**Kick-off memo: two-wheeled legged balancing robot**

The college robotics club wants a small robot on which students can learn balance control. It stands on two legs with a wheel at the foot of each, and it squats, rises and leans while it balances. We will build five a year for the club and its partner schools. Parts and materials should stay under €500 a robot.

**What it must do**
- Drive at 1 m/s and climb a 1 in 12 ramp, on smooth floors, without marking them.
- Raise and lower its body by at least 160 mm.
- At its usual standing height, place its wheels 40 mm ahead of or behind the body.
- Keep the body level with one wheel on a 60 mm block.
- Show changing expressions on its front, set by software.
- Run for 30 minutes between charges, indoors, at 10 to 35 °C.

**Limits**
- Crouched, it must fit a pigeonhole 340 mm long, 270 mm wide and 210 mm high.
- Mass: 1.6 kg at most.
- A hand pressing on top with 100 N, or a 20 N sideways knock low on a wheel, must break nothing.
- One switch must cut every drive.
- Students will open it every week. Battery and electronics must come out from above with hand tools, the legs left on.

**What it must fit**
- The club's battery packs: three-cell lithium polymer, 11.1 V, 1300 mAh, 72 × 35 × 22 mm, 110 g, XT30 plug, each with its own protection and balancing board.
- The club's 12.6 V, 1 A chargers, with a 5.5 × 2.1 mm plug. The pack is charged in place.

The college's model-making shop will build it. Its printers run rigid plastics only, and there is no money for bought mould tools.

The designer's answer:

## What the hips and wheels have to carry

I size for the full 1.6 kg. The wheels with their rotors, about 0.1 kg each, never hang on the hips, so 1.4 kg does. The ramp asks for 1.6 × 9.81 × 0.083 = 1.3 N at the floor. With 120 mm wheels that is 0.039 N·m each, and 1 m/s is 160 rpm. The hand, the side knock and a stalled hip drive size the structure.

## Two drives a leg, both in the body

One drive and a fixed linkage per leg would raise the body, but could not move the wheel fore and aft. It would also carry a whole leg's load alone. A second drive at the knee solves the first problem, but hangs a 58 g servo on the moving leg. I choose a five-bar leg: two thighs on two hips, and two shins that meet at the wheel's axis. Both drives stay in the body and share the load.

The thighs are 120 mm, the shins 165 mm and the hips 35 mm apart. With each thigh moving from 10 to 90 degrees from plumb, hip height over the axle runs from 279 to 91 mm, a stroke of 187 mm. Links of 100 and 140 mm would give 158 mm and just miss the target.

The hips work hardest with the thighs near 62 degrees, where the body moves 0.17 m per radian. Each then needs 1.4 × 9.81 / 4 × 0.17 = 0.58 N·m. A standard 20 kg·cm servo stalls at 1.96 N·m, and I count on a third of that, 0.65 N·m, as lasting. Geared brushless actuators would control force better, but four of them would take most of the €500.

Turning both hips 20 degrees the same way from there moves the wheel 52 mm. The busier hip then needs about 0.69 N·m, which suits short moves only.

## Three link planes

Inner shin, thigh and outer shin are each 8.3 mm thick, with 1.4 mm between them. The inner shin passes under the body. The controller limits each hip to 110 degrees and a leg's two leans to 180 degrees together, which leaves about 5 mm between shin and body.

## Keeping the wheel's load off the servo

The wheel's middle stands 40 mm outboard of the hip bearings. Half the weight there is 7.8 N × 0.04 m = 0.31 N·m of bending, which I do not want on a 5.9 mm spline. So each thigh has a hub in two thin 25 × 32 × 4 mm bearings in the end cap, and the servo only turns it. The horn sits in a recess of the hub, which centres the servo before its tabs are screwed down.

The 20 N knock is worst at full height: 20 × 0.334 = 6.7 N·m. If two hips share it over bearing centres 6 mm apart, each thin bearing sees about 560 N. That has to be set against the bearing's static load rating, and then tested.

## Metal pivots in plastic links

Each knee and ankle has a pair of flanged 15 × 24 × 5 mm bearings. Knee pins, ankle hubs, axles, spacers and pivot caps are 6061 aluminium. An M4 screw clamps cap, inner rings and pin metal to metal, because plastic in that path would creep and let the joint loosen. The ankle hub also carries the motor, spreads its heat and houses the angle sensor.

## Wheels without gears

Geared motors are cheap, but their backlash sits exactly where a balancing robot makes its smallest corrections. I drive each wheel directly with a 5010 gimbal motor of 90 rpm per volt. It gives 0.08 N·m lasting, twice what the ramp needs, and 0.18 N·m for a second.

The printers cannot make a soft tyre, so I cast it in silicone of 60 Shore A. Two printed mould halves are enough for ten a year. It is stretched on, and twelve lugs lock it into the rim.

## A body that opens from above

Two servos lie end to end, and their tabs span 109 mm; that sets the body's 120 mm depth. The main board lies on ribs of the floor, with the battery tray on 15 mm standoffs above it. The battery plug ends 1.1 mm under the roof of a body 64 mm high.

The roof is 4 mm thick. Taken as a plain beam 110 mm long and 79.6 mm wide, it sees 100 × 110 / 4 / 212 = 13 MPa under the hand, against some 45 MPa for PETG. It is printed on end, so that the layers run along this span, with supports under its ribs. With a modulus of some 2000 MPa a plain roof would also sink 100 × 110³ / (48 × 2000 × 425) = 3.3 mm, which would press the plug on to the lithium pack. So two ribs, 6 mm wide, 12 mm deep and 73 mm long, run under it outside the battery's leads, and raise the 425 mm⁴ to 8500 along their length. With 19.5 and 17.5 mm left plain at the ends, the beam sinks 100 / (4 × 2000) × ((19.5³ + 17.5³) / 3 / 425 + (2 × 55³ − 19.5³ − 17.5³) / 3 / 8500) = 0.3 mm. If the whole push lands midway between the ribs, the 58 mm of roof there add 100 × 58³ / (48 × 2000 × 389) = 0.5 mm. That makes 0.8 mm of the 1.1.

Two 0.96 inch OLED screens make the face. Each has two screws at its inner edge and a catch behind its upper outer corner. With four screws, two would lie behind the front hip servo, and changing a screen would mean taking a leg and its end section off. A rocker switch and the charging jack fill the rear wall's two openings. The switch lies in the battery's positive lead, after a 10 A fuse; I reckon with a 9.5 A peak.

## Leads through a folding leg

A 3.0 mm phase cable and a 2.2 mm sensor cable run up the outer shin's inner edge under three ties. They turn back in the crook of the front knee at a 12.5 mm radius, and hang in a loop between the thighs up to a grommet in the end cap. A tie behind the grommet takes any pull off the plugs.

## Making five a year

Body and links are printed in PETG, which needs no tooling. PLA softens near 60 °C, too close for a link beside a motor that can lose 4 W in a 35 °C room. Bearing seats are machined after printing, since they need a 0.08 mm press. The pivots are turned from bar, and the pins and hubs are then milled. Foam pads are laser cut. The circuit boards are FR4, etched and reflow soldered; the main board's through-hole sockets are soldered by hand. Servos, motors, bearings, screens and fasteners are catalogue parts.

## Building and opening it

Each leg is built on its end cap at the bench, then passed with its plugs through the end section and screwed on. The lower cap screws are reached through a 7 mm hole in each thigh. Screens, board, plugs, tray and battery then go in from above. Each screen slides outboard into its catch, and an offset screwdriver reaches its screws through the lid's opening. The lid hooks under a lip at the front and takes two M3 screws at the rear, in threaded inserts, since plastic threads would wear with weekly opening.

## Check against the brief

- **Speed, 1 m/s:** met on paper. At 160 rpm the motor's back voltage is 1.8 V of 11.1 V.
- **Ramp, 1 in 12:** met, 0.039 N·m against 0.08.
- **Stroke, 160 mm:** met, 187 mm.
- **Wheels 40 mm ahead or behind:** met, 52 mm. With the body level its weight is then off the axle, so this can only be a short move, and 0.69 N·m is well under the 1.96 N·m stall.
- **Level on a 60 mm block:** met; each leg has the full stroke of 187 mm to itself.
- **Expressions:** met, with two screens of 128 × 64 points.
- **Pigeonhole:** met, 305 × 243 × 183 mm with the thighs level and the body upright. Switched off, it has to be propped there.
- **Mass, 1.6 kg:** to be tested. The budget of 1.3 kg is an estimate. With every print solid the robot would pass 1.6 kg, so the infill decides. It has to be set for each print before release, with the lid kept solid, as the roof's sums assume.
- **30 minutes:** to be tested. Hips at 0.58 N·m draw about 18 W and the rest about 5 W, so 14.4 Wh lasts some 37 minutes.
- **100 N on top:** to be tested. On paper the roof is strong enough and stays 0.3 mm clear of the plug, but the legs do not stay up: 4 × 1.96 / 0.17 = 46 N, less the 10 N or so that body and thighs already weigh, so a push over some 35 N folds them until the inner shins lie on the body. The force at that contact has to be worked out, then tested.
- **20 N knock:** to be tested. The thin hip bearings and the 3 mm of plastic round each knee bearing are the weak places. At full height two knees share 20 × 0.216 = 4.3 N·m. On two such strips, 7.5 mm thick, that is 2160 / 56 = 39 MPa of PETG's 45, before the bearing's press is added, so the thighs' knee ends must be made wider first.
- **Floor marks and grip:** to be tested.
- **10 to 35 °C:** to be tested. With all hips stalled the board gets very hot, and even one stalled servo turns 2.3 A at 6 V, some 14 W, into heat in its own case, so the controller must cut them off. Students will try out programs of their own, so each leg also has a slow current trip on the main board that cuts its hips without the controller and keeps them off until the main switch is used. It is set at 2 A, smoothed over 5 s: a leg's two hips at 0.58 N·m draw 18 / 2 / 6 = 1.5 A, and one stalled hip 2.3 A. A hip that stalls alone is cut after 5 × ln(2.3 / 0.3) = 10 s. One that is held just under 2 A is not cut, and keeps some 12 W in its case. That hazard stays open: each hip needs a trip of its own, set nearer the 0.75 A that it draws at 0.58 N·m. Both cases belong in the test.
- **One switch:** met in the wiring, as it feeds every drive. Its rating must still be shown to cover 9.5 A of direct current. There are no hip brakes, so the robot sags and falls when it is used; a fall from full height belongs in the tests.
- **Opening from above:** partly missed. Battery, main board and screens come out with the legs left on. The screens come last, and slide 11 mm inboard first, as the front hip servos stand behind their outer edges. The angle sensors sit behind the wheel motors. A question for the club: may the angle sensors, being inside the legs, stay an exception?
- **Pack and charger:** met. The tray takes packs 70 to 74 mm long, and the 5.5 × 2.1 mm jack charges them in place.
- **€500:** not costed. Standard servos, printed links and printed moulds serve it, but the parts list has to be priced before release.

The model below has no way to the angle sensors from above, and does not yet have the wider knee ends or a trip for each hip. Those two changes and the club's answer on the sensors hold up its release.

design.py (build123d, millimetres) builds the pieces and their assembly, and ends with product, the parts list, where each made piece names the folder of its shop programs. Its other words: bodies: what moves as one, the first standing still; joins: how the copies of a body hold; joints: a tree, each at 0 in the pose drawn; loops: pins that close a linkage; rolls: how it runs on the floor; cables: drawn only; order: each copy with the way it comes from, and how far; show: about six seconds of the product at work; along: threaded on before the wire is fixed; yearly: how many are made in a year; spec: the ratings, loads, sizes and flows of such a product; drives: what moves each axis; balances: it walks, flies, swims or balances. Part 1 of 2:

FILE: design.py
"""A balancing robot on two five-bar legs, each with a directly driven wheel.

The robot faces -y, so its left side is +x. Pieces of the body are built about the middle of the hip line.
Links are built flat: X along the link, Z outboard, z = 0 on the inboard face.
"""
from collections import namedtuple
from math import asin, cos, degrees, radians, sin

from build123d import *


# ---------------------------------------------------------------- fasteners
M3_CLEAR, M4_CLEAR = 3.4, 4.5
CAP_HEAD_BORE, BUTTON_HEAD_BORE, SUNK_HEAD_D = 6.0, 6.2, 6.8
INSERT_D, INSERT_L, INSERT_HOLE_L = 4.0, 5.0, 6.5
FLANGE_T = 2.5  # what lies under the heads of the lid's, caps' and servos' screws
DOWEL_D, DOWEL_L, DOWEL_SEAT, DOWEL_SLIP = 3.0, 8.0, 3.1, 3.3
DOWEL_IN, DOWEL_OUT = 5.0, 3.0
TAPPING_L, TAPPING_PILOT, TAPPING_DEPTH = 6.5, 1.7, 5.8
LEAD_IN = 0.3
DRIVER_WAY = 7.0  # the hole through which a key reaches a screw behind a thigh

# ---------------------------------------------------------------- body
BODY_H, BODY_R = 64.0, 25.0
BODY_D = 120.0  # two servos end to end
WALL, BULKHEAD_T = 2.0, 2.4
CENTRE_X, SECTION_X, CAP_X = 40.0, 72.0, 78.3  # where the centre body, the end section and the cap end
CAP_R = 7.5
CORNER_Y, CORNER_Z = BODY_D / 2 - BODY_R, BODY_H / 2 - BODY_R  # centre of a rounded corner
LID_Z, LID_GAP = 19.0, 0.2
ROOF_T, FLOOR_T = 4.0, 3.2  # lid and floor bear a hand's weight
ROOF_RIB_X, ROOF_RIB_Y, ROOF_RIB = 32.0, 1.0, (6.0, 73.0, 12.0)  # outside the battery's leads; they keep the roof off the battery's plug
CAP_SCREW_R, COLUMN_D = 20.6, 8.0  # at 45 degrees in each corner
CAP_SCREWS = [(y * (CORNER_Y + CAP_SCREW_R * sin(radians(45))), z * (CORNER_Z + CAP_SCREW_R * sin(radians(45)))) for z in (-1, 1) for y in (-1, 1)]
SECTION_DOWELS = CAP_SCREWS[:2]
CAP_DOWELS, DOWEL_BOSS_D = [(-22.0, 26.7), (22.0, 26.7)], 7.0
VENT_W, VENT_R, VENT_ARC = 3.0, 20.7, 22.0  # the vents follow the outline
VENT_END_Z, VENT_END_Y = 3.0, 30.0
RAIL_Y, RAIL_W = 44.0, 8.0  # square rails level with the lid's seam, between which the main board passes
ANTENNA_WAY = (32.0, 6.3)  # in the front rail, for the board's antenna
RIB_Y, RIB_W, RIB_TOP = 27.0, 8.0, -22.5  # floor ribs under the main board
RIB_RELIEFS, RELIEF_DEPTH = [(-24.5, 13.0), (0.0, 18.0), (24.5, 13.0)], 2.4  # middle and width: the board lies on the ribs only at its posts
RAIL_BOSS_Y, RAIL_BOSS_L = 43.0, 6.0  # at the rails' ends
SECTION_SCREWS = [(y * RAIL_BOSS_Y, LID_Z) for y in (-1, 1)] + [(y * RIB_Y, RIB_TOP - RIB_W / 2) for y in (-1, 1)]
RAIL_TOP = LID_Z + RAIL_W / 2
LIP_W, LIP_T, TONGUE_T, TONGUE_LAP = 3.0, 1.6, 2.2, 2.0  # the lid's front tongue hooks under a lip
GUSSET_Y, GUSSET_L, GUSSET_H = -50.0, 14.0, 4.0  # under the lid's front shoulder
LID_SCREWS = [(x * 25.0, RAIL_Y) for x in (-1, 1)]
EYE_X, EYE_W, EYE_H, EYE_R = 26.0, 24.0, 14.0, 4.0
SWITCH_X, SWITCH_CUT = 25.5, (19.2, 12.9)  # KCD1 rocker cut-out in the rear wall
JACK_X, JACK_HOLE, JACK_L = -9.0, 8.3, 13.0  # 5.5 x 2.1 charging jack with an M8 x 1 thread, in the rear wall
GROMMET_Z, GROMMET_BORE, GROMMET_NECK, GROMMET_D, GROMMET_T = -20.0, 6.4, 12.0, 15.0, 2.0  # its hole passes the leg's plugs
SERVO_WAY, CABLE_WAY, AIR_WAY, AIR_WAY_AT = (97.0, 22.0), (28.0, 25.0), (28.0, 7.0), (20.0, 18.0)  # in the bulkheads

# 0.96 inch OLED module
SCREEN_Y = -52.5  # front of its board
SCREEN_BOARD, SCREEN_GLASS = (27.3, 27.8, 1.2), (26.7, 19.3, 1.5)
SCREEN_HOLES = [(x * 11.75, z * 12.0) for x in (-1, 1) for z in (-1, 1)]
GLASS_PLAY = 0.4  # the screws never press the glass
SCREEN_CATCH, SCREEN_PLAY = (6.0, 3.0, 2.5), 0.2  # behind each screen's upper outer corner
SCREEN_SHIFT = 11.0  # inboard, out of the catch and past the front servo
SCREEN_PLUG = (0.0, 7.0, 12.0)  # where its cable leaves

# ---------------------------------------------------------------- legs
HIP_Y = 17.5
THIGH_L, SHIN_L, LINK_W, LINK_T = 120.0, 165.0, 30.0, 8.3
THIGH_LEAN, HIP_LEANS = 62.0, (10.0, 110.0)
LINK_GAP, HIP_GAP = 1.4, 0.5
SHIN_TIES = (56.0, 95.0, 134.0)
TIE_W, TIE_T, TIE_RAIL, WAIST_W, WAIST_DEPTH = 2.5, 1.0, 3.5, 3.0, 1.2  # a tie goes round a rail of the outer shin's inner edge
BLEND_R = 10.0  # from the inner shin into its boss

# a pair of F6802ZZ flanged bearings at each knee and ankle, a pair of 6705ZZ at each hip
PIVOT_D, PIVOT_OUT, PIVOT_W, PIVOT_RING = 15.0, 24.0, 5.0, 17.9
PIVOT_FLANGE_D, PIVOT_FLANGE_T = 26.0, 1.1
HUB_D, HUB_OUT, HUB_W, HUB_RING = 25.0, 32.0, 4.0, 27.4
HIP_SPACER_L, HIP_SPACER_T, HIP_SPACER_PLAY = 2.0, 1.1, 0.3  # between the outer rings
PRESS = 0.08  # rings, pins and hubs in their bored seats, and the thigh's hub in its inner rings
PIVOT_SEAT, HUB_SEAT = PIVOT_OUT - PRESS, HUB_OUT - PRESS
HIP_STACK = 2 * HUB_W + HIP_SPACER_L
SEAT_X, SEAT_WALL, SHOULDER_W, SHOULDER_T = CAP_X - HIP_STACK, 3.0, 1.0, 2.0  # the floor of the hip bearings' seat
HUB_L = HIP_GAP + HIP_STACK

THIGH_X = CAP_X + HIP_GAP  # inboard faces of the three link planes
OUTER_X, INNER_X = THIGH_X + LINK_T + LINK_GAP, THIGH_X - LINK_T - LINK_GAP
BOSS_L = 2 * LINK_T + LINK_GAP

# A pivot's M4 screw clamps cap, inner rings and pin metal to metal. The inner rings always meet before the second flange
# seats, whatever the rings' widths (0 to -0.12 each), so that the clamp never passes through the balls.
FLANGE_FLOAT = 0.3
KNEE_STACK = 2 * PIVOT_W  # the knee's bearings lie against each other
SPOT_D, SPOT_DEPTH = PIVOT_FLANGE_D + 0.4, (LINK_T + FLANGE_FLOAT + 2 * PIVOT_FLANGE_T - KNEE_STACK) / 2  # milled faces under the flanges
ANKLE_STACK = BOSS_L - SPOT_DEPTH + FLANGE_FLOAT + 2 * PIVOT_FLANGE_T
RUN_GAP = LINK_GAP - PIVOT_FLANGE_T + SPOT_DEPTH - FLANGE_FLOAT  # from a shin to the first bearing on its pin
FOOT_D, SHIM_D, SHIM_T = 17.5, 21.0, 0.3
SHANK_L = LINK_T + RUN_GAP - SHIM_T  # knee pins and ankle hubs pass through the shin and stand just proud of it
KNEE_HEAD, ANKLE_HEAD, HEAD_T, HEAD_R, HEAD_PLAY = (22.0, 19.5), (27.0, 25.0), 1.5, 3.5, 0.2  # their sunk heads: across, and across the flats
PIN_SEAT = FOOT_D - PRESS
PIN_HOLLOW_D, PIN_HOLLOW_L = 13.0, 5.5
JOURNAL_D, JOURNAL_LEAD_IN = PIVOT_D - 0.01, 0.6  # g6: the inner rings slide on, and are clamped
PIN_SHORT = 0.3  # the cap bears on the inner ring, not on the pin
PIN_L, AXLE_L = LINK_T + RUN_GAP + KNEE_STACK - PIN_SHORT, RUN_GAP + ANKLE_STACK - PIN_SHORT
AXLE_BORE, BARREL_PLAY, BARREL_L, BARREL_THREAD = 7.0, 0.03, 15.0, 10.0  # the ankle hub's barrel, tapped M4, centres the axle
DOME_D, DOME_TOP_D, DOME_H, DOME_RIM, DOME_R = 17.0, 12.0, 2.2, 0.3, 8.0
SPIGOT_D, SPIGOT_L, SPIGOT_PLAY = 11.0, 3.0, 0.06
DOME_BORE_D, DOME_BORE_L = 8.0, 2.7
SPACER_L, SPACER_BORE = ANKLE_STACK - 2 * PIVOT_W, 15.1
COLLAR_D, COLLAR_W = 23.5, 1.5  # keeps the ankle's spacer in line until the axle is in

# standard servo and disc horn, 25-tooth spline
SERVO_L, SERVO_W, SERVO_H, SERVO_OFF = 40.0, 20.0, 37.0, 10.0
SERVO_TAB_Z, SERVO_TAB_L, SERVO_PLAY = 27.5, 54.0, 0.5
SERVO_HOLES = [(SERVO_OFF + u * 24.0, v * 5.0) for u in (-1, 1) for v in (-1, 1)]
BOOT_Z, BOOT_L = 4.0, 3.0  # the lead's strain relief, on the end face by the output
SERVO_GAP = 0.8  # from the top of the case to the hub and its bearing
SERVO_X = SEAT_X - SERVO_GAP - SERVO_H  # underside of the case
TAB_X, POST_Y, POST_HOLE_L = SERVO_X + SERVO_TAB_Z + FLANGE_T, 55.5, 5.8  # the tabs are screwed to posts of the cap
SPLINE_D, SPLINE_TEETH, SPLINE_Z, SPLINE_L = 5.9, 25, 38.5, 4.0
HORN_D, HORN_T, HORN_H, HORN_WEB, HORN_PCD = 20.0, 2.5, 5.0, 1.5, 14.0
HORN_SEAT_Z = 5.2  # screw heads in the thigh
HORN_RECESS = HORN_D + 0.06  # centres the servo on the hip's bearings
HORN_DROP = THIGH_X - SERVO_X - SPLINE_Z - SPLINE_L - HORN_WEB  # the horn's face, under the thigh's face

# 5010 outer-rotor motor: base holes M3 at 16 and 19, bell holes M3 on a circle of 12
MOTOR_D, BELL_Z, MOTOR_H = 50.0, 5.9, 19.2
BASE_D, BASE_T, TUBE_D = 25.0, 2.0, 15.0
SHAFT_D, SHAFT_BORE, SHAFT_Z = 8.0, 5.0, 3.0  # its hollow shaft ends inside the base
BASE_HOLES = [(8.0, 0), (0, 9.5), (-8.0, 0), (0, -9.5)]
BELL_PCD, BELL_BOSS_Z = 12.0, 14.0
CORE_Z, CORE_H, SLOTS, POLES = 7.8, 5.8, 12, 14
MOTOR_SCREW_SUNK = 0.2  # their heads lie under the axle's foot
MOTOR_COUNTERSINK = 2.24 * 3 + 2 * MOTOR_SCREW_SUNK  # for ISO 10642
LEAD_ANGLE, LEAD_Z, SLEEVE_R, LEAD_R = 45.0, 3.9, 31.0, 37.0
MAGNET_D, MAGNET_T = 6.0, 2.5
HOLDER_WEB, HOLDER_CUP, HOLDER_STEM, HOLDER_PLAY = 0.8, 2.0, 5.0, 0.15
MAGNET_Z = SHAFT_Z - HOLDER_WEB - MAGNET_T  # 1 mm from the sensor

# encoder board, sunk in the ankle hub
ENCODER_HALF = [(-11.3, 2.7), (-4.1, 2.7), (-2.5, 4.4), (2.5, 4.4), (4.1, 2.7), (8.5, 2.7), (10.3, 4.5), (15.8, 4.5), (16.8, 3.5)]
ENCODER_T, ENCODER_DEPTH, ENCODER_SCREW, ENCODER_HOLE, ENCODER_SOCKET = 1.0, 4.1, -8.5, 2.2, 13.4
ENCODER_SLOT, ENCODER_BAY, ENCODER_MOUTH, ENCODER_RELIEF = 6.0, 10.6, 12.5, 0.5  # the relief keeps its tracks off the metal

# wheel
WHEEL_X, WHEEL_D, WHEEL_W = 105.0, 120.0, 16.5
TYRE_T, TYRE_STRETCH = 3.0, 1.0  # the tyre's bore is that much under the rim
LUGS, LUG_ARC, LUG_W, LUG_H = 12, 15.0, 6.4, 1.6  # inside the tyre, in pockets of the rim
RIM_T, HUB_WALL, SPOKES, SPOKE_W, SPOKE_H = 3.0, 2.2, 6, 5.0, 9.0
MOTOR_X = OUTER_X + SHANK_L
BELL_SUNK = MOTOR_X + MOTOR_H - WHEEL_X

KNEE_Y = HIP_Y + THIGH_L * sin(radians(THIGH_LEAN))
SHIN_LEAN = degrees(asin(KNEE_Y / SHIN_L))
AXLE_Z = WHEEL_D / 2
KNEE_Z = AXLE_Z + SHIN_L * cos(radians(SHIN_LEAN))
HIP_Z = KNEE_Z + THIGH_L * cos(radians(THIGH_LEAN))

# ---------------------------------------------------------------- board, battery and plugs
BOARD_W, BOARD_FRONT, BOARD_REAR, BOARD_T, BOARD_R, BOARD_HOLE = 60.0, -35.0, 44.0, 1.6, 2.0, 3.2
POSTS, POST_L = [(x * 14.0, y * RIB_Y) for x in (-1, 1) for y in (-1, 1)], 15.0
BOARD_TOP = RIB_TOP + BOARD_T
TRAY_Z, TRAY_T, FENCE_T, FENCE_H, FENCE_LEAD_IN = BOARD_TOP + POST_L, 2.4, 1.6, 9.0, 0.8
TRAY_ROOM = (37.5, 76.0)  # takes packs 70 to 74 long between its cushions
PAD, PAD_R = (30.0, 44.0, 2.0), 3.0
CUSHION, CUSHION_R = (30.0, 8.0, 3.0), 1.0
PACK = (35.0, 72.0, 22.0)
PACK_Z = TRAY_Z + TRAY_T + PAD[2]
STRAP_W, STRAP_T = 20.0, 1.2
STRAP_TOP = PACK_Z + PACK[2] + STRAP_T  # the battery's plug and socket lie here, clear of the cells and right under the lid

# pins, pitch, hole; the housing's width, its reach to -y and +y, its height; how far the plug stands out
Connector = namedtuple("Connector", "pins pitch hole width front back height proud")
XT30 = Connector(0, 5.0, 0, 10.2, 2.6, 2.6, 13.0, 8.0)
VH2 = Connector(2, 3.96, 1.7, 7.9, 4.8, 3.7, 9.4, 7.0)
XH3 = Connector(3, 2.5, 0.95, 9.9, 3.4, 2.35, 7.0, 2.8)
EH3 = Connector(3, 2.5, 0.95, 10.0, 2.2, 1.6, 6.0, 2.1)
PH4 = Connector(4, 2.0, 0.75, 9.9, 2.8, 1.7, 6.0, 2.0)
PH2 = Connector(2, 2.0, 0.75, 5.9, 2.8, 1.7, 6.0, 2.0)
EZMATE4 = Connector(0, 1.2, 0, 6.6, 2.5, 2.0, 1.3, 0.3)
SOLDERED2 = Connector(2, 4.8, 1.6, 0, 0, 0, 0, 0)  # plated holes for two wires
HOUSING_T = 0.6

SIDES, ENDS = (1, -1), (-1, 1)  # left and right; front and rear
HIPS = [(side, end) for side in SIDES for end in ENDS]
# x, y and turn of the middle of each socket's row of pins; all stand upright under the lid's opening
BATTERY_WIRES, SWITCH_SOCKET, CHARGE_SOCKET = (-25.5, 36.5, 90), (SWITCH_X, 35.4, 180), (JACK_X + 10, 36.0, 180)
SERVO_SOCKETS = [(side * 23.0, 24.5 - end * 2.75, 0) for side, end in HIPS]
SCREEN_SOCKETS = [(side * 23.0, -20.0, 0) for side in SIDES]
MOTOR_SOCKETS = [(side * 23.5, -3.5, side * 90) for side in SIDES]
SENSOR_SOCKETS = [(side * 24.0, 5.5, 0) for side in SIDES]
SOCKETS = [(VH2, [SWITCH_SOCKET]), (PH2, [CHARGE_SOCKET]), (EH3, SERVO_SOCKETS), (PH4, SCREEN_SOCKETS + SENSOR_SOCKETS), (XH3, MOTOR_SOCKETS)]

# cables
PHASE_D, SIGNAL_D, WIRE_D, POWER_D, LEAD_D, SLEEVE_D = 3.0, 2.2, 1.3, 2.0, 1.6, 2.2
BUNDLE_W, BUNDLE_T = PHASE_D + SIGNAL_D, PHASE_D + 0.3  # a leg's two cables, side by side
CROOK_R, CROOK_TURNS = 12.5, (80, 160)  # their turn in the crook of the front knee
BIGHT_Y, BIGHT_Z = -22.0, GROMMET_Z - 46  # the lowest point of their slack

UP = (Align.CENTER, Align.CENTER, Align.MIN)
DOWN = (Align.CENTER, Align.CENTER, Align.MAX)


# ================================================================ shared sketches
def body_outline(inset=0.0):
    with BuildSketch() as outline:
        RectangleRounded(BODY_D - 2 * inset, BODY_H - 2 * inset, BODY_R - inset)
    return outline.sketch


def link_outline(length):
    with BuildSketch() as outline:
        with Locations((length / 2, 0)):
            SlotCenterToCenter(length, LINK_W)
    return outline.sketch


def tie_slots(hand):
    with BuildSketch() as slots:
        with Locations(*[(u, hand * (LINK_W / 2 - TIE_RAIL - TIE_T)) for u in SHIN_TIES]):
            Rectangle(WAIST_W, 2 * TIE_T)
    return slots.sketch


def waists(hand):
    """Grooves in both faces, from each slot to the inner edge, in which the cable ties lie flush."""
    with BuildSketch(Plane.XZ.offset(-hand * LINK_W / 2)) as grooves:
        with Locations(*[(u, z) for u in SHIN_TIES for z in (0, LINK_T)]):
            Rectangle(WAIST_W, 2 * WAIST_DEPTH)
    return grooves.sketch


def head_outline(head, play=0.0, turn=0.0):
    """A round head with two flats, which lie along X before it is turned."""
    across, flats = head
    with BuildSketch() as outline:
        Circle((across + play) / 2)
        Rectangle(2 * across, flats + play, rotation=turn, mode=Mode.INTERSECT)
        fillet(outline.vertices().filter_by(lambda v: min(abs(v.X), abs(v.Y)) > 1), HEAD_R + play / 2)
    return outline.sketch


def encoder_outline():
    with BuildSketch() as outline:
        Polygon(*[(u, -v) for u, v in ENCODER_HALF], *ENCODER_HALF[::-1], align=None)
        fillet(outline.vertices(), 1.0)
    return outline.sketch


def spline_outline(tight=0.0):
    with BuildSketch() as outline:
        Polygon(*[polar((SPLINE_D - tight - 0.5 * (k % 2)) / 2, k * 180 / SPLINE_TEETH) for k in range(2 * SPLINE_TEETH)], align=None)
    return outline.sketch


def half_section(*points):
    """A profile of (radius, z) to revolve about Z."""
    with BuildSketch(Plane.XZ) as profile:
        Polygon(*points, align=None)
    return profile.sketch


def polar(radius, angle):
    return radius * cos(radians(angle)), radius * sin(radians(angle))


def circles(part, diameter):
    return [e for e in part.edges().filter_by(GeomType.CIRCLE) if abs(2 * e.radius - diameter) < 1e-3]


def pin_row(kind):
    return [((k - (kind.pins - 1) / 2) * kind.pitch, 0) for k in range(kind.pins)]


def on_board(x, y, turn):
    return Location((x, y, 0), (0, 0, turn))


# ================================================================ body
def make_centre_body():
    front, rear = -RAIL_Y - RAIL_W / 2, BODY_D / 2
    with BuildPart() as body:
        with BuildSketch(Plane.YZ) as profile:
            add(body_outline())
            add(body_outline(WALL), mode=Mode.SUBTRACT)
            with Locations((0, -BODY_H / 2)):
                Rectangle(BODY_D, FLOOR_T, align=(Align.CENTER, Align.MIN))
            with Locations((SCREEN_Y, RAIL_TOP)):  # thick front wall round the eye windows
                Rectangle(BODY_R, RAIL_TOP + LID_Z - RAIL_W / 2, align=(Align.MAX, Align.MAX))
            with Locations((SCREEN_Y, 0)):  # groove for the screens' glass
                Rectangle(2 * (SCREEN_GLASS[2] + GLASS_PLAY), SCREEN_GLASS[1] + 2 * GLASS_PLAY, mode=Mode.SUBTRACT)
            with Locations((0, LID_Z)):
                Rectangle(BODY_D, BODY_H, align=(Align.CENTER, Align.MIN), mode=Mode.SUBTRACT)
            with Locations(*[(end * RAIL_Y, LID_Z) for end in ENDS]):
                Rectangle(RAIL_W, RAIL_W)
            with Locations(*[(end * (RAIL_Y + RAIL_W), LID_Z) for end in ENDS]):  # ledges for the lid
                Rectangle(2 * RAIL_W, RAIL_W / 2, align=(Align.CENTER, Align.MAX))
            with Locations((front, RAIL_TOP)):
                Rectangle(LIP_W, LIP_T, align=(Align.MAX, Align.MAX))
            with Locations(*SECTION_SCREWS[2:]):
                Rectangle(RIB_W, RIB_W)
            with Locations(*SECTION_DOWELS):
                Circle(DOWEL_BOSS_D / 2)
            add(body_outline(), mode=Mode.INTERSECT)
            fillet([v for v in profile.vertices() if abs(min((Vector(v) - Vector(*centre)).length for centre in SECTION_DOWELS) - DOWEL_BOSS_D / 2) < 0.01], 0.6)
        extrude(amount=CENTRE_X, both=True)
        with Locations(*[(side * (CENTRE_X - RAIL_BOSS_L / 2), y, z) for side in SIDES for y, z in SECTION_SCREWS[:2]]):
            Box(RAIL_BOSS_L, RAIL_W, RAIL_W)

        # eye windows, rounded above and below
        with Locations(*[(side * EYE_X, SCREEN_Y, 0) for side in SIDES]):
            Box(EYE_W, BODY_R, EYE_H, mode=Mode.SUBTRACT)
        fillet([e for e in body.edges().filter_by(Axis.X).group_by(Axis.Y)[0] if abs(e.length - EYE_W) < 1e-3 and abs(abs(e.center().X) - EYE_X) < 1e-3], EYE_R)
        with Locations(*[Location((side * EYE_X + x, SCREEN_Y, z), (-90, 0, 0)) for side in SIDES for x, z in SCREEN_HOLES if side * x < 0]):  # only the inner holes can be reached
            Cylinder(TAPPING_PILOT / 2, TAPPING_DEPTH, align=DOWN, mode=Mode.SUBTRACT)
        with Locations(*[(side * (CENTRE_X - SCREEN_CATCH[0] / 2), SCREEN_Y + SCREEN_BOARD[2] + SCREEN_PLAY, LID_Z - RAIL_W / 2) for side in SIDES]):
            Box(*SCREEN_CATCH, align=(Align.CENTER, Align.MIN, Align.MAX))
        with BuildSketch(Plane.XZ.offset(-rear)):
            with Locations((SWITCH_X, 0)):
                Rectangle(*SWITCH_CUT)
            with Locations((JACK_X, 0)):
                Circle(JACK_HOLE / 2)
        extrude(amount=3 * WALL, mode=Mode.SUBTRACT)

        with BuildSketch(Plane.XZ):
            for x, width in RIB_RELIEFS:
                with Locations((x, RIB_TOP)):
                    Trapezoid(width, RELIEF_DEPTH, 45, rotation=180, align=(Align.CENTER, Align.MIN))
        extrude(amount=RIB_Y + RIB_W, both=True, mode=Mode.SUBTRACT)
        with BuildSketch(Plane.XY.offset(LID_Z)):
            with Locations((0, front + RAIL_W)):
                Trapezoid(*ANTENNA_WAY, 45, rotation=180, align=(Align.CENTER, Align.MIN))
        extrude(amount=RAIL_W, both=True, mode=Mode.SUBTRACT)

        with Locations(*[(x, y, RIB_TOP) for x, y in POSTS], *[(x, y, RAIL_TOP) for x, y in LID_SCREWS]):
            Cylinder(INSERT_D / 2, INSERT_HOLE_L, align=DOWN, mode=Mode.SUBTRACT)
        with Locations(*[Location((side * CENTRE_X, y, z), (0, side * 90, 0)) for side in SIDES for y, z in SECTION_SCREWS]):
            Cylinder(INSERT_D / 2, INSERT_HOLE_L, align=DOWN, mode=Mode.SUBTRACT)
        with Locations(*[Location((side * CENTRE_X, y, z), (0, side * 90, 0)) for side in SIDES for y, z in SECTION_DOWELS]):
            Cylinder(DOWEL_SEAT / 2, DOWEL_IN, align=DOWN, mode=Mode.SUBTRACT)
    return body.part


def make_lid():
    tongue_tip = -RAIL_Y - RAIL_W / 2 - LIP_W + TONGUE_LAP
    with BuildPart() as lid:
        with BuildSketch(Plane.YZ):
            add(body_outline())
            add(body_outline(WALL), mode=Mode.SUBTRACT)
            with Locations((0, BODY_H / 2)):
                Rectangle(BODY_D, ROOF_T, align=(Align.CENTER, Align.MAX))
            with Locations((GUSSET_Y, BODY_H / 2 - ROOF_T)):
                Polygon((0, 0), (-WALL, -GUSSET_H), (0, -GUSSET_H), (GUSSET_L, 0), align=None)
            with Locations((tongue_tip, LID_Z)):
                Rectangle(BODY_R, TONGUE_T, align=(Align.MAX, Align.MIN))
            with Locations((RAIL_Y - RAIL_W / 2 - 1, RAIL_TOP)):  # pad for the two screws
                Rectangle(BODY_R, BODY_R, align=(Align.MIN, Align.MIN))
            with Locations((0, LID_Z)):
                Rectangle(BODY_D, BODY_H, align=(Align.CENTER, Align.MAX), mode=Mode.SUBTRACT)
            add(body_outline(), mode=Mode.INTERSECT)
        extrude(amount=CENTRE_X - LID_GAP, both=True)
        with Locations(*[(side * ROOF_RIB_X, ROOF_RIB_Y, BODY_H / 2 - ROOF_T) for side in SIDES]):
            Box(*ROOF_RIB, align=DOWN)
        with Locations(*[(x, y, RAIL_TOP + FLANGE_T) for x, y in LID_SCREWS]):
            Cylinder(CAP_HEAD_BORE / 2, BODY_R, align=UP, mode=Mode.SUBTRACT)
            Cylinder(M3_CLEAR / 2, FLANGE_T, align=DOWN, mode=Mode.SUBTRACT)
    return lid.part


def make_end_section():
    """A bulkhead and a wall round two servos. Under a push of over 35 N, or without power, the legs fold until the inner shins lie on its corner column and on the cap."""
    inboard, outboard = Plane.YZ.offset(CENTRE_X), Plane.YZ.offset(SECTION_X)
    with BuildPart() as section:
        with BuildSketch(inboard):
            add(body_outline())
        extrude(amount=SECTION_X - CENTRE_X)
        chamfer([e for face in section.faces().filter_by(Axis.X) for e in face.edges()], LEAD_IN)
        with BuildSketch(inboard.offset(BULKHEAD_T)) as room:
            add(body_outline(WALL))
            with Locations(*CAP_SCREWS):
                Circle(COLUMN_D / 2, mode=Mode.SUBTRACT)
            with Locations(*CAP_DOWELS):
                Circle(DOWEL_BOSS_D / 2, mode=Mode.SUBTRACT)
            bosses = [Vector(*centre) for centre in CAP_SCREWS + CAP_DOWELS]
            fillet([v for v in room.vertices() if min((Vector(v) - centre).length for centre in bosses) < COLUMN_D / 2 + 0.01], 0.8)
        extrude(amount=SECTION_X - CENTRE_X, mode=Mode.SUBTRACT)

        with BuildSketch(inboard):  # ways for the servos with their leads, the leg's cables and air
            RectangleRounded(*SERVO_WAY, 2)
            RectangleRounded(*CABLE_WAY, 3, align=(Align.CENTER, Align.MAX))
            with Locations(*[(end * AIR_WAY_AT[0], AIR_WAY_AT[1]) for end in ENDS]):
                SlotOverall(*AIR_WAY)
            with Locations(*SECTION_SCREWS):
                Circle(M3_CLEAR / 2)
        extrude(amount=BULKHEAD_T, mode=Mode.SUBTRACT)
        with BuildSketch(inboard):
            with Locations(*SECTION_DOWELS):
                Circle(DOWEL_SLIP / 2)
        extrude(amount=DOWEL_OUT + 0.6, mode=Mode.SUBTRACT)
        with BuildSketch(outboard):
            with Locations(*CAP_SCREWS):
                Circle(INSERT_D / 2)
        extrude(amount=-INSERT_HOLE_L, mode=Mode.SUBTRACT)
        with BuildSketch(outboard):
            with Locations(*CAP_DOWELS):
                Circle(DOWEL_SEAT / 2)
        extrude(amount=-DOWEL_IN, mode=Mode.SUBTRACT)
    return section.part


def vents():
    """Two slots in each corner, one on either side of its screw."""
    with BuildLine() as upright:
        Line((CORNER_Y + VENT_R, VENT_END_Z), (CORNER_Y + VENT_R, CORNER_Z))
        CenterArc((CORNER_Y, CORNER_Z), VENT_R, 0, VENT_ARC)
    with BuildLine() as level:
        Line((VENT_END_Y, CORNER_Z + VENT_R), (CORNER_Y, CORNER_Z + VENT_R))
        CenterArc((CORNER_Y, CORNER_Z), VENT_R, 90, -VENT_ARC)
    with BuildSketch() as slots:
        SlotArc(upright.wire(), VENT_W)
        SlotArc(level.wire(), VENT_W)
        mirror(about=Plane.YZ)
        mirror(about=Plane.XZ)
    return slots.sketch


def servo_rooms():
    with BuildSketch() as rooms:
        with Locations(*[(end * (HIP_Y + SERVO_OFF), 0) for end in ENDS]):
            Rectangle(SERVO_L + 2 * SERVO_PLAY, SERVO_W + 2 * SERVO_PLAY)
    return rooms.sketch


def make_end_cap():
    """It carries a leg's hip bearings and, on three posts, its two servos."""
    inboard, outboard, floor, tabs = (Plane.YZ.offset(x) for x in (SECTION_X, CAP_X, SEAT_X, TAB_X))
    hips = [(end * HIP_Y, 0) for end in ENDS]
    with BuildPart() as cap:
        with BuildSketch(outboard):
            add(body_outline())
        extrude(amount=-2 * CAP_R)
        fillet(cap.edges().group_by(Axis.X)[-1], CAP_R)
        split(bisect_by=inboard, keep=Keep.TOP)

        with BuildSketch(floor.offset(-SHOULDER_T)):  # bosses round the bearings
            with Locations(*hips):
                Circle(HUB_OUT / 2 + SEAT_WALL)
                Circle(HUB_OUT / 2 - SHOULDER_W, mode=Mode.SUBTRACT)
            with Locations((0, GROMMET_Z)):
                Circle(GROMMET_D / 2 + 0.3, mode=Mode.SUBTRACT)
        extrude(amount=SECTION_X - SEAT_X + SHOULDER_T)
        with BuildSketch(floor):
            add(servo_rooms())
        extrude(amount=-SHOULDER_T, mode=Mode.SUBTRACT)
        with BuildSketch(tabs):  # posts
            Rectangle(2 * POST_Y, SERVO_W + 2 * SERVO_PLAY)
            add(servo_rooms(), mode=Mode.SUBTRACT)
        extrude(amount=SECTION_X - TAB_X)
        with BuildSketch(tabs):
            with Locations(*[(end * (HIP_Y + u), v) for end in ENDS for u, v in SERVO_HOLES]):
                Circle(INSERT_D / 2)
        extrude(amount=POST_HOLE_L, mode=Mode.SUBTRACT)
        with BuildSketch(floor.offset(-SERVO_GAP)):  # only the outer ring meets the shoulder
            with Locations(*hips):
                Circle(HUB_OUT / 2 - SHOULDER_W)
        extrude(amount=HIP_STACK + SERVO_GAP, mode=Mode.SUBTRACT)

        with BuildSketch(inboard):
            add(vents())
            with Locations(*CAP_SCREWS):
                Circle(M3_CLEAR / 2)
            with Locations((0, GROMMET_Z)):
                Circle(GROMMET_NECK / 2)
        extrude(amount=CAP_R, mode=Mode.SUBTRACT)
        with BuildSketch(outboard):
            with Locations(*hips):
                Circle(HUB_SEAT / 2)
        extrude(amount=-HIP_STACK, mode=Mode.SUBTRACT)
        chamfer([e for e in circles(cap, HUB_SEAT) if e.arc_center.X > CAP_X - 0.1], LEAD_IN)
        with BuildSketch(inboard.offset(FLANGE_T)):
            with Locations(*CAP_SCREWS):
                Circle(CAP_HEAD_BORE / 2)
        with BuildSketch(inboard.offset(GROMMET_T)):
            with Locations((0, GROMMET_Z)):
                Circle(GROMMET_D / 2 + 0.3)
        extrude(amount=CAP_R, mode=Mode.SUBTRACT)
        with BuildSketch(inboard):
            with Locations(*CAP_DOWELS):
                Circle(DOWEL_SLIP / 2)
        extrude(amount=DOWEL_OUT + 0.6, mode=Mode.SUBTRACT)
    return cap.part


def make_hip_spacer():
    with BuildPart() as spacer:
        Cylinder((HUB_OUT - HIP_SPACER_PLAY) / 2, HIP_SPACER_L, align=UP)
        Hole((HUB_OUT - HIP_SPACER_PLAY) / 2 - HIP_SPACER_T)
    return spacer.part


def make_battery_tray():
    with BuildPart() as tray:
        with BuildSketch():
            RectangleRounded(TRAY_ROOM[0] + 2 * FENCE_T, TRAY_ROOM[1] + 2 * FENCE_T, FENCE_T + 1)
        extrude(amount=TRAY_T + FENCE_H)
        with BuildSketch(Plane.XY.offset(TRAY_T)):
            RectangleRounded(*TRAY_ROOM, 1)
        extrude(amount=FENCE_H, mode=Mode.SUBTRACT)
        chamfer(tray.faces().sort_by(Axis.Z)[-1].inner_wires()[0].edges(), FENCE_LEAD_IN)
        with BuildSketch():  # notches for the strap
            with Locations(*[(side * (PACK[0] / 2 + FENCE_T), 0) for side in SIDES]):
                Rectangle(2 * FENCE_T, STRAP_W + 1)
        extrude(amount=TRAY_T + FENCE_H, mode=Mode.SUBTRACT)
        with Locations(*[(x, y, TRAY_T) for x, y in POSTS]):
            CounterSinkHole(M3_CLEAR / 2, SUNK_HEAD_D / 2, counter_sink_angle=90)
    return tray.part


def make_battery_pad():
    with BuildPart() as pad:
        with BuildSketch():
            RectangleRounded(*PAD[:2], PAD_R)
        extrude(amount=PAD[2])
    return pad.part


def make_tray_cushion():
    with BuildPart() as cushion:
        with BuildSketch():
            RectangleRounded(*CUSHION[:2], CUSHION_R)
        extrude(amount=CUSHION[2])
    return cushion.part


def make_main_board():
    with BuildPart() as board:
        with BuildSketch():
            with Locations((0, (BOARD_FRONT + BOARD_REAR) / 2)):
                RectangleRounded(BOARD_W, BOARD_REAR - BOARD_FRONT, BOARD_R)
            with Locations(*POSTS):
                Circle(BOARD_HOLE / 2, mode=Mode.SUBTRACT)
            for kind, places in [*SOCKETS, (SOLDERED2, [BATTERY_WIRES])]:
                with Locations(*[on_board(*place) for place in places]):
                    with Locations(*pin_row(kind)):
                        Circle(kind.hole / 2, mode=Mode.SUBTRACT)
        extrude(amount=BOARD_T)
    return board.part


def make_encoder_board():
    with BuildPart() as board:
        with BuildSketch():
            add(encoder_outline())
            with Locations((ENCODER_SCREW, 0)):
                Circle(ENCODER_HOLE / 2, mode=Mode.SUBTRACT)
        extrude(amount=ENCODER_T)
    return board.part


# ================================================================ legs
def make_thigh_a():
    """Left front and right rear thigh. The cap's two bearings carry its hub, and the horn in the hub turns it."""
    cap_screw = Vector(CAP_SCREWS[1][0] - HIP_Y, -CAP_SCREWS[1][1]).rotate(Axis.Z, THIGH_LEAN - 90)
    with BuildPart() as thigh:
        extrude(link_outline(THIGH_L), LINK_T)
        Cylinder(HUB_RING / 2, HIP_GAP, align=DOWN)  # shoulder for the inner ring
        Cylinder((HUB_D + PRESS) / 2, HUB_L, align=DOWN)
        with Locations((0, 0, -HORN_DROP)):
            Cylinder(HORN_RECESS / 2, HUB_L, align=DOWN, mode=Mode.SUBTRACT)
            Cylinder(BUTTON_HEAD_BORE / 2, 2.2, align=UP, mode=Mode.SUBTRACT)  # room for the horn's centre screw
        chamfer(thigh.edges().group_by(Axis.Z)[0], JOURNAL_LEAD_IN)
        with Locations((0, 0, LINK_T)):
            with PolarLocations(HORN_PCD / 2, 4):
                CounterBoreHole(M3_CLEAR / 2, BUTTON_HEAD_BORE / 2, LINK_T - HORN_SEAT_Z)
            with Locations(cap_screw):  # the lower cap screw and its driver pass here
                Hole(DRIVER_WAY / 2)
            with Locations((THIGH_L, 0)):
                CounterBoreHole(PIVOT_SEAT / 2, SPOT_D / 2, SPOT_DEPTH)
        with Locations((THIGH_L, 0)):
            Cylinder(SPOT_D / 2, SPOT_DEPTH, align=UP, mode=Mode.SUBTRACT)
        chamfer(circles(thigh, PIVOT_SEAT), LEAD_IN)
    return thigh.part


def make_thigh_b():
    """Right front and left rear thigh."""
    with BuildPart() as thigh:
        mirror(make_thigh_a(), about=Plane.XZ)
    return thigh.part


def motor_turn(hand):
    """Turns the motor on its shin so that its leads point up."""
    return hand * LEAD_ANGLE - LEAD_ANGLE


def outer_shin(hand):
    """From the ankle to the front knee; hand is the side of its X axis on which the cables run."""
    with BuildPart() as shin:
        extrude(link_outline(SHIN_L), LINK_T)
        extrude(tie_slots(hand), LINK_T, mode=Mode.SUBTRACT)
        extrude(waists(hand), TIE_RAIL, both=True, mode=Mode.SUBTRACT)
        Cylinder(PIVOT_SEAT / 2, LINK_T, align=UP, mode=Mode.SUBTRACT)  # the ankle hub goes in from inboard
        extrude(head_outline(ANKLE_HEAD, HEAD_PLAY, motor_turn(hand) + 90), HEAD_T, mode=Mode.SUBTRACT)
        with Locations((SHIN_L, 0)):  # the knee pin goes in from outboard
            Cylinder(PIN_SEAT / 2, LINK_T, align=UP, mode=Mode.SUBTRACT)
        with BuildSketch(Plane.XY.offset(LINK_T)):
            with Locations((SHIN_L, 0)):
                add(head_outline(KNEE_HEAD, HEAD_PLAY))
        extrude(amount=-HEAD_T, mode=Mode.SUBTRACT)
        chamfer([e for e in circles(shin, PIVOT_SEAT) + circles(shin, PIN_SEAT) if 1 < e.arc_center.Z < LINK_T - 1], LEAD_IN)
        with BuildSketch(Plane.XY.offset(SHANK_L - ENCODER_DEPTH).rotated((0, 0, hand * LEAD_ANGLE))):  # notch for the encoder's cable; its floor backs the board under the plug
            Rectangle(LINK_W, EZMATE4.width + 3, align=(Align.MIN, Align.CENTER))
        extrude(amount=LINK_T, mode=Mode.SUBTRACT)
    return shin.part


def make_left_outer_shin():
    return outer_shin(-1)


def make_right_outer_shin():
    return outer_shin(1)


def make_inner_shin():
    """From the ankle to the rear knee. Its boss bridges the thighs' plane."""
    neck = LINK_W / 2 + 0.1
    with BuildPart() as shin:
        extrude(link_outline(SHIN_L), BOSS_L)
        with BuildSketch(Plane.XZ) as relief:
            with Locations((neck, LINK_T)):
                Rectangle(SHIN_L + LINK_W, 2 * BLEND_R, align=(Align.MIN, Align.MIN))
            fillet(relief.vertices().group_by(Axis.Y)[0].sort_by(Axis.X)[0], BLEND_R)
        revolve(axis=Axis.Z, mode=Mode.SUBTRACT)
        with Locations((0, 0, BOSS_L)):
            CounterBoreHole(PIVOT_SEAT / 2, SPOT_D / 2, SPOT_DEPTH)
        with Locations((SHIN_L, 0)):  # the knee pin goes in from inboard
            Cylinder(PIN_SEAT / 2, LINK_T, align=UP, mode=Mode.SUBTRACT)
        with BuildSketch():
            with Locations((SHIN_L, 0)):
                add(head_outline(KNEE_HEAD, HEAD_PLAY))
        extrude(amount=HEAD_T, mode=Mode.SUBTRACT)
        chamfer(circles(shin, PIVOT_SEAT) + [e for e in circles(shin, PIN_SEAT) if e.arc_center.Z < LINK_T - 1], LEAD_IN)
    return shin.part


def make_knee_pin():
    """Pressed through the shin, which lies between its head and the shim on its shoulder. Its journal is tapped M4."""
    with BuildPart() as pin:
        extrude(head_outline(KNEE_HEAD), HEAD_T)
        Cylinder(FOOT_D / 2, SHANK_L, align=UP)
        chamfer(pin.edges().group_by(Axis.Z)[-1], LEAD_IN)
        Cylinder(JOURNAL_D / 2, PIN_L, align=UP)
        chamfer(pin.edges().group_by(Axis.Z)[-1], JOURNAL_LEAD_IN)
        with Locations((0, 0, PIN_L)):
            CounterBoreHole(2, SPIGOT_D / 2, SPIGOT_L)
        Cylinder(PIN_HOLLOW_D / 2, PIN_HOLLOW_L, align=UP, mode=Mode.SUBTRACT)
    return pin.part


def make_ankle_hub():
    """Pressed through the outer shin, which lies between its head and the motor's base. Motor and axle are screwed to it, and it holds the encoder."""
    top = Plane.XY.offset(SHANK_L).rotated((0, 0, LEAD_ANGLE))
    with BuildPart() as hub:
        extrude(head_outline(ANKLE_HEAD, turn=90), HEAD_T)
        Cylinder(PIVOT_OUT / 2, SHANK_L, align=UP)
        Cylinder((AXLE_BORE - BARREL_PLAY) / 2, BARREL_L, align=DOWN)
        chamfer(hub.edges().group_by(Axis.Z)[0] + hub.edges().group_by(Axis.Z)[-1], LEAD_IN)
        with Locations(Pos(0, 0, -BARREL_L) * Rot(180, 0, 0)):
            Hole(2, BARREL_THREAD)
            Hole(1.65, BARREL_L)
        with Locations(*[Pos(u, v) * Rot(180, 0, 0) for u, v in BASE_HOLES]):
            CounterSinkHole(M3_CLEAR / 2, MOTOR_COUNTERSINK / 2, counter_sink_angle=90)
        with BuildSketch(top):
            Rectangle(LINK_W, ENCODER_SLOT)
        extrude(amount=-ENCODER_DEPTH, mode=Mode.SUBTRACT)
        with BuildSketch(top):
            Rectangle(ENCODER_MOUTH, ENCODER_SLOT, align=(Align.MIN, Align.CENTER))
            with Locations((0, 0), (ENCODER_MOUTH, 0)):
                Circle(ENCODER_BAY / 2)
        extrude(amount=-ENCODER_DEPTH - ENCODER_RELIEF, mode=Mode.SUBTRACT)
        with Locations(polar(ENCODER_SCREW, LEAD_ANGLE)):  # tapped M2
            Hole(1)
    return hub.part


def make_ankle_axle():
    """A hollow journal for two 6802 inner rings, whose foot stands on the ankle hub."""
    with BuildPart() as axle:
        Cylinder(FOOT_D / 2, RUN_GAP, align=UP)
        Cylinder(JOURNAL_D / 2, AXLE_L, align=UP)
        chamfer(axle.edges().group_by(Axis.Z)[-1], JOURNAL_LEAD_IN)
        with Locations((0, 0, AXLE_L)):
            CounterBoreHole(AXLE_BORE / 2, SPIGOT_D / 2, SPIGOT_L)
        chamfer([e for e in circles(axle, AXLE_BORE) if e.arc_center.Z < 0.1], LEAD_IN)
    return axle.part


def make_ankle_spacer():
    with BuildPart() as spacer:
        Cylinder(FOOT_D / 2, SPACER_L, align=UP)
        with Locations((0, 0, SPACER_L / 2)):
            Cylinder(COLLAR_D / 2, COLLAR_W)
        Hole(SPACER_BORE / 2)
        chamfer(circles(spacer, SPACER_BORE), LEAD_IN)
    return spacer.part


def make_magnet_holder():
    """A printed cup, which keeps steel away from the magnet's poles. Its stem is glued into the motor's hollow shaft; z = 0 is the cup's rim."""
    with BuildPart() as holder:
        Cylinder(SHAFT_D / 2, HOLDER_CUP + HOLDER_WEB, align=UP)
        Cylinder((SHAFT_BORE - HOLDER_PLAY) / 2, HOLDER_CUP + HOLDER_WEB + HOLDER_STEM, align=UP)
        chamfer(holder.edges().group_by(Axis.Z)[-1], LEAD_IN)
        Cylinder((MAGNET_D + HOLDER_PLAY) / 2, HOLDER_CUP, align=UP, mode=Mode.SUBTRACT)
    return holder.part


def make_pivot_cap():
    spigot = (SPIGOT_D - SPIGOT_PLAY) / 2
    with BuildPart() as cap:
        with BuildSketch(Plane.XZ):
            with BuildLine():
                Polyline((DOME_TOP_D / 2, DOME_H), (0, DOME_H), (0, -SPIGOT_L), (spigot - LEAD_IN, -SPIGOT_L), (spigot, LEAD_IN - SPIGOT_L), (spigot, 0), (DOME_D / 2, 0), (DOME_D / 2, DOME_RIM))
                RadiusArc((DOME_D / 2, DOME_RIM), (DOME_TOP_D / 2, DOME_H), -DOME_R)
            make_face()
        revolve(axis=Axis.Z)
        with Locations((0, 0, DOME_H)):
            CounterBoreHole(M4_CLEAR / 2, DOME_BORE_D / 2, DOME_BORE_L)
    return cap.part


def lugs(radius):
    """They stand inward from that radius, with flanks at 45 degrees, and keep the tyre from creeping round or off its rim."""
    with BuildPart() as row:
        with BuildSketch(Plane.XZ.rotated((0, 0, -LUG_ARC / 2))):
            with Locations((radius, WHEEL_W / 2)):
                Trapezoid(LUG_W + 2 * LUG_H, 2 * LUG_H, 45, rotation=90)
        lug = revolve(axis=Axis.Z, revolution_arc=LUG_ARC, mode=Mode.PRIVATE)
        with PolarLocations(0, LUGS):
            add(lug)
    return row.part


def make_wheel():
    """A rim on six spokes, round a cup that takes the motor's bell."""
    rim, cup = WHEEL_D / 2 - TYRE_T, MOTOR_D / 2 + 0.2
    with BuildPart() as wheel:
        with BuildSketch():
            Circle(rim)
            Circle(rim - RIM_T, mode=Mode.SUBTRACT)
            Circle(cup + HUB_WALL)
        extrude(amount=WHEEL_W)
        with BuildSketch(Plane.XY.offset(WHEEL_W)) as spokes:
            Circle(rim - RIM_T / 2)
            Circle(cup, mode=Mode.SUBTRACT)
            with BuildSketch(mode=Mode.SUBTRACT) as gaps:
                Circle(rim - RIM_T)
                Circle(cup + HUB_WALL, mode=Mode.SUBTRACT)
                with PolarLocations(rim / 2, SPOKES):
                    Rectangle(rim, SPOKE_W, mode=Mode.SUBTRACT)
                fillet(gaps.vertices(), SPOKE_W)
        extrude(amount=-SPOKE_H)
        Cylinder(cup, BELL_SUNK, align=UP, mode=Mode.SUBTRACT)
        chamfer(circles(wheel, 2 * rim) + [e for e in circles(wheel, 2 * cup) if e.arc_center.Z < 0.1], LEAD_IN)
        add(lugs(rim), mode=Mode.SUBTRACT)
        with Locations((0, 0, WHEEL_W)):
            with PolarLocations(BELL_PCD / 2, 4):
                CounterSinkHole(M3_CLEAR / 2, SUNK_HEAD_D / 2, counter_sink_angle=90)
            with PolarLocations(17, SPOKES, 180 / SPOKES):  # air for the motor
                Hole(5)
    return wheel.part


def make_tyre():
    """Cast in silicone of 60 Shore A, and stretched on to the rim."""
    bore = (WHEEL_D - TYRE_STRETCH) / 2 - TYRE_T
    with BuildPart() as tyre:
        Cylinder(WHEEL_D / 2, WHEEL_W, align=UP)
        Hole(bore)
        add(lugs(bore))
    return tyre.part


# ================================================================ bought parts
def make_servo_case():
    with BuildPart() as case:
        with BuildSketch():
            with Locations((SERVO_OFF, 0)):
                RectangleRounded(SERVO_L, SERVO_W, 1.5)
        extrude(amount=SERVO_H)
        chamfer(case.edges().group_by(Axis.Z)[0] + case.edges().group_by(Axis.Z)[-1], 0.6)
        with BuildSketch(Plane.XY.offset(SERVO_TAB_Z)):
            with Locations((SERVO_OFF, 0)):
                RectangleRounded(SERVO_TAB_L, SERVO_W - 1.5, 1.5)
            with Locations(*SERVO_HOLES):
                Circle(2, mode=Mode.SUBTRACT)
        extrude(amount=FLANGE_T)
        Cylinder(6.5, SPLINE_Z, align=UP)
        with BuildSketch(Plane.XY.offset(BOOT_Z)):
            with Locations((SERVO_OFF - SERVO_L / 2, 0)):
                Trapezoid(6, BOOT_L, 77, rotation=90, align=(Align.CENTER, Align.MIN))
        extrude(amount=1.8, both=True)
        revolve(half_section((0, SERVO_H - 7), (4.05, SERVO_H - 7), (4.05, SERVO_H - 2), (3.03, SERVO_H - 2), (3.03, SPLINE_Z), (0, SPLINE_Z)), Axis.Z, mode=Mode.SUBTRACT)
    return case.part


def make_servo_shaft():
    with BuildPart() as shaft:
        revolve(half_section((0, SERVO_H - 6.97), (4, SERVO_H - 6.97), (4, SERVO_H - 2.03), (3, SERVO_H - 2.03), (3, SPLINE_Z), (0, SPLINE_Z)), Axis.Z)
        with BuildSketch(Plane.XY.offset(SPLINE_Z)):
            add(spline_outline())
        extrude(amount=SPLINE_L)
        with Locations((0, 0, SPLINE_Z + SPLINE_L)):
            Hole(1.5, 6.5)
    return shaft.part


def make_horn():
    """z = 0 is the face that the thigh bears on."""
    with BuildPart() as horn:
        Cylinder(HORN_D / 2, HORN_T, align=DOWN)
        Cylinder(4.5, HORN_H, align=DOWN)
        with BuildSketch(Plane.XY.offset(-HORN_WEB)):
            add(spline_outline(0.04))
        extrude(amount=-HORN_H, mode=Mode.SUBTRACT)
        Hole(1.6)
        with PolarLocations(HORN_PCD / 2, 4):
            Hole(1.5)
    return horn.part


def make_motor_stator():
    with BuildPart() as stator:
        Cylinder(BASE_D / 2, BASE_T, align=UP)
        Cylinder(TUBE_D / 2, CORE_Z, align=UP)
        with BuildSketch(Plane.XY.offset(CORE_Z)):
            Circle(10.5)
            with PolarLocations(15, SLOTS):
                Rectangle(10, 2.6)
            with PolarLocations(19.8, SLOTS):
                Rectangle(1.6, 8)
        extrude(amount=CORE_H)
        Cylinder(SHAFT_D / 2 + 0.03, MOTOR_H, align=UP, mode=Mode.SUBTRACT)
        Cylinder(5, SHAFT_Z + 1.3, align=UP, mode=Mode.SUBTRACT)
        with Locations(*BASE_HOLES):
            Cylinder(1.5, BASE_T, align=UP, mode=Mode.SUBTRACT)
            with Locations((0, 0, BASE_T)):  # the screws' tips pass the bearing tube
                Cylinder(1.65, BELL_Z - BASE_T + 0.5, align=UP, mode=Mode.SUBTRACT)
    return stator.part


def make_motor_winding():
    """Twelve coils, and the ring of wire that joins them."""
    with BuildPart() as winding:
        with BuildSketch(Plane.YZ.offset(11)) as coil:
            with Locations((0, CORE_Z + CORE_H / 2)):
                RectangleRounded(5.4, CORE_H + 2.8, 1.6)
                Rectangle(2.6, CORE_H, mode=Mode.SUBTRACT)
        one = extrude(amount=7.8, mode=Mode.PRIVATE)
        with PolarLocations(0, SLOTS):
            add(one)
        revolve(half_section((11.5, CORE_Z - 1.2), (12.5, CORE_Z - 1.2), (12.5, CORE_Z - 0.2), (11.5, CORE_Z - 0.2)), Axis.Z)
    return winding.part

def make_motor_bell():
    """The rotor: an iron ring lined with magnets, a spoked face, and the hollow shaft with its retaining ring."""
    outside, face = MOTOR_D / 2, MOTOR_H - 2.2
    with BuildPart() as bell:
        revolve(half_section((0, SHAFT_Z), (SHAFT_D / 2, SHAFT_Z), (SHAFT_D / 2, SHAFT_Z + 0.5), (4.7, SHAFT_Z + 0.5), (4.7, SHAFT_Z + 1.27), (SHAFT_D / 2, SHAFT_Z + 1.27),
                             (SHAFT_D / 2, BELL_BOSS_Z - 0.37), (5, BELL_BOSS_Z - 0.37), (5, BELL_BOSS_Z), (9, BELL_BOSS_Z), (9, face), (outside - 1.6, face),
                             (outside - 1.6, BELL_Z), (outside, BELL_Z), (outside, MOTOR_H - 0.8), (outside - 0.8, MOTOR_H), (0, MOTOR_H)), Axis.Z)
        with Locations((0, 0, CORE_Z - 1)):
            with PolarLocations(outside - 2.4, POLES):
                Box(2, 7.5, CORE_H + 2, align=UP)
        with Locations((0, 0, MOTOR_H)):
            with PolarLocations(16, SPOKES, 180 / SPOKES):
                Hole(5, 2.5)
            with PolarLocations(BELL_PCD / 2, 4):
                Hole(1.5, MOTOR_H - BELL_BOSS_Z)
            Hole(SHAFT_BORE / 2)
    return bell.part


def inner_ring(bore, ring, width):
    with BuildPart() as part:
        revolve(half_section((bore / 2, 0), (ring / 2, 0), (ring / 2, width / 2 - 0.8), (ring / 2 + 0.8, width / 2), (ring / 2, width / 2 + 0.8), (ring / 2, width), (bore / 2, width)), Axis.Z)
        chamfer(circles(part, bore), LEAD_IN)
    return part.part


def outer_ring(ring, outside, width, flange=None):
    """With its two shields, which lie 0.3 under the faces. The flange, if any, is at z = 0."""
    inside, land = ring / 2 + 0.03, outside / 2 - 1.2
    with BuildPart() as part:
        revolve(half_section((inside, 0.3), (land, 0.3), (land, 0), (outside / 2, 0), (outside / 2, width), (land, width), (land, width - 0.3), (inside, width - 0.3),
                             (inside, width / 2 + 0.8), (inside + 0.8, width / 2), (inside, width / 2 - 0.8)), Axis.Z)
        if flange:
            revolve(half_section((land, 0), (flange / 2, 0), (flange / 2, PIVOT_FLANGE_T), (land, PIVOT_FLANGE_T)), Axis.Z)
    return part.part


def ring(bore, outside, height, align=UP):
    with BuildPart() as part:
        Cylinder(outside / 2, height, align=align)
        if bore:
            Cylinder(bore / 2, height, align=align, mode=Mode.SUBTRACT)
    return part.part


def screw(d, length, head, key):
    """head: its profile from the bearing face to the crown; key: across the flats of its socket."""
    with BuildPart() as part:
        revolve(half_section((0, -length), (0.38 * d, -length), (d / 2, 0.12 * d - length), *head, (0, head[-1][1])), Axis.Z)
        with BuildSketch(Plane.XY.offset(head[-1][1])):
            RegularPolygon(key / 2, 6, major_radius=False)
        extrude(amount=-0.35 * d, mode=Mode.SUBTRACT)
    return part.part


def cap_screw(length):
    return screw(3, length, [(1.5, 0), (2.75, 0), (2.75, 2.7), (2.5, 3)], 2.5)


def button_screw(d, length):
    return screw(d, length, [(d / 2, 0), (0.95 * d, 0), (0.95 * d, 0.08 * d), (0.86 * d, 0.22 * d), (0.66 * d, 0.42 * d), (0.4 * d, 0.55 * d)], {3: 2, 4: 2.5}[d])


def sunk_screw(length):
    return screw(3, length, [(1.5, -1.86), (3.36, 0)], 2)


def make_tapping_screw():
    with BuildPart() as part:
        revolve(half_section((0, -TAPPING_L), (0.2, -TAPPING_L), (1.1, 1.76 - TAPPING_L), (1.1, 0), (2.1, 0), (2.1, 1.06), (1.4, 1.83), (0, 1.83)), Axis.Z)
        with Locations((0, 0, 1.83)):
            with PolarLocations(0, 2, angular_range=180):
                Box(2, 0.5, 1, align=DOWN, mode=Mode.SUBTRACT)
    return part.part


def make_jack():
    with BuildPart() as jack:
        Cylinder(5, 2, align=UP)
        Cylinder(4, 8, align=DOWN)
        Cylinder(3.25, JACK_L, align=DOWN)
        with BuildSketch(Plane.XY.offset(2)):
            Circle(2.85)
            Circle(1, mode=Mode.SUBTRACT)
        extrude(amount=-11, mode=Mode.SUBTRACT)
    return jack.part


def make_jack_nut():
    with BuildPart() as nut:
        with BuildSketch():
            RegularPolygon(6.5, 6, major_radius=False)
        extrude(amount=4)
        revolve(half_section((4, 0), (6.5, 0), (7.6, 0.8), (7.6, 3.2), (6.5, 4), (4, 4)), Axis.Z, mode=Mode.INTERSECT)
    return nut.part


def make_dowel():
    with BuildPart() as dowel:
        Cylinder(DOWEL_D / 2, DOWEL_L, align=UP)
        chamfer(dowel.edges().filter_by(GeomType.CIRCLE), LEAD_IN)
    return dowel.part


def make_standoff():
    with BuildPart() as post:
        with BuildSketch():
            RegularPolygon(2.5, 6, major_radius=False)
        extrude(amount=POST_L)
        Cylinder(1.5, 6, align=DOWN)
        with Locations((0, 0, POST_L)):
            Hole(1.5, 6)
    return post.part


def make_screen():
    """Looks to -y; y = 0 is the front of its board."""
    with BuildPart() as screen:
        with BuildSketch(Plane.XZ):
            RectangleRounded(*SCREEN_BOARD[:2], 1)
            with Locations(*SCREEN_HOLES):
                Circle(1.15, mode=Mode.SUBTRACT)
        extrude(amount=-SCREEN_BOARD[2])
        with BuildSketch(Plane.XZ):
            Rectangle(*SCREEN_GLASS[:2])
        extrude(amount=SCREEN_GLASS[2])
        with Locations(SCREEN_PLUG):
            Box(PH4.width, SCREEN_PLUG[1], 2.6, align=(Align.CENTER, Align.MAX, Align.CENTER))
    return screen.part


def make_switch():
    with BuildPart() as switch:
        Box(21, 15, 2, align=UP)
        Box(19, 12.7, 11, align=DOWN)
        with Locations((-3.5, 0), (3.5, 0)):
            Box(0.8, 4.8, 17.1, align=DOWN)
        with BuildSketch(Plane.XZ):
            Polygon((-8.3, 2), (8.3, 2), (8.3, 5.1), (0, 3.4), (-8.3, 3.1), align=None)
        extrude(amount=5, both=True)
    return switch.part


def make_battery():
    with BuildPart() as pack:
        Box(*PACK, align=UP)
        fillet(pack.edges(), 2)
    return pack.part


def make_strap():
    """Round the battery and the tray; z = 0 is the tray's underside."""
    height = PACK_Z + PACK[2] - TRAY_Z
    with BuildPart() as strap:
        with BuildSketch(Plane.XZ) as loop:
            with Locations((0, height / 2)):
                RectangleRounded(PACK[0] + 2 * STRAP_T, height + 2 * STRAP_T, 2)
                Rectangle(PACK[0], height, mode=Mode.SUBTRACT)
        extrude(amount=STRAP_W / 2, both=True)
    return strap.part


def make_grommet():
    with BuildPart() as grommet:
        Cylinder(GROMMET_NECK / 2, GROMMET_T, align=UP)
        with Locations((0, 0, -GROMMET_T), (0, 0, GROMMET_T)):
            Cylinder(GROMMET_D / 2, GROMMET_T, align=UP)
        chamfer(grommet.edges().group_by(Axis.Z)[0] + grommet.edges().group_by(Axis.Z)[-1], 0.8)
        Hole(GROMMET_BORE / 2)
    return grommet.part


def cable_tie(span, height):
    """Drawn tight round a bundle that starts at y = 0."""
    with BuildPart() as tie:
        with BuildSketch(Plane.YZ):
            with Locations((span / 2, 0)):
                RectangleRounded(span + 2 * TIE_T, height + 2 * TIE_T, TIE_T)
                Rectangle(span, height, mode=Mode.SUBTRACT)
        extrude(amount=TIE_W / 2, both=True)
        with Locations((TIE_W / 2, -TIE_T, 0)):
            Box(4.4, 3, 4.4, align=(Align.MAX, Align.MAX, Align.CENTER))
    return tie.part


def mouth(kind):
    """The plane of a socket's opening, its size inside the housing, and how deep the plug goes in."""
    plane = Plane.XY.offset(kind.height).shift_origin((0, (kind.back - kind.front) / 2, kind.height))
    return plane, (kind.width - 2 * HOUSING_T, kind.front + kind.back - 2 * HOUSING_T), 0.7 * kind.height
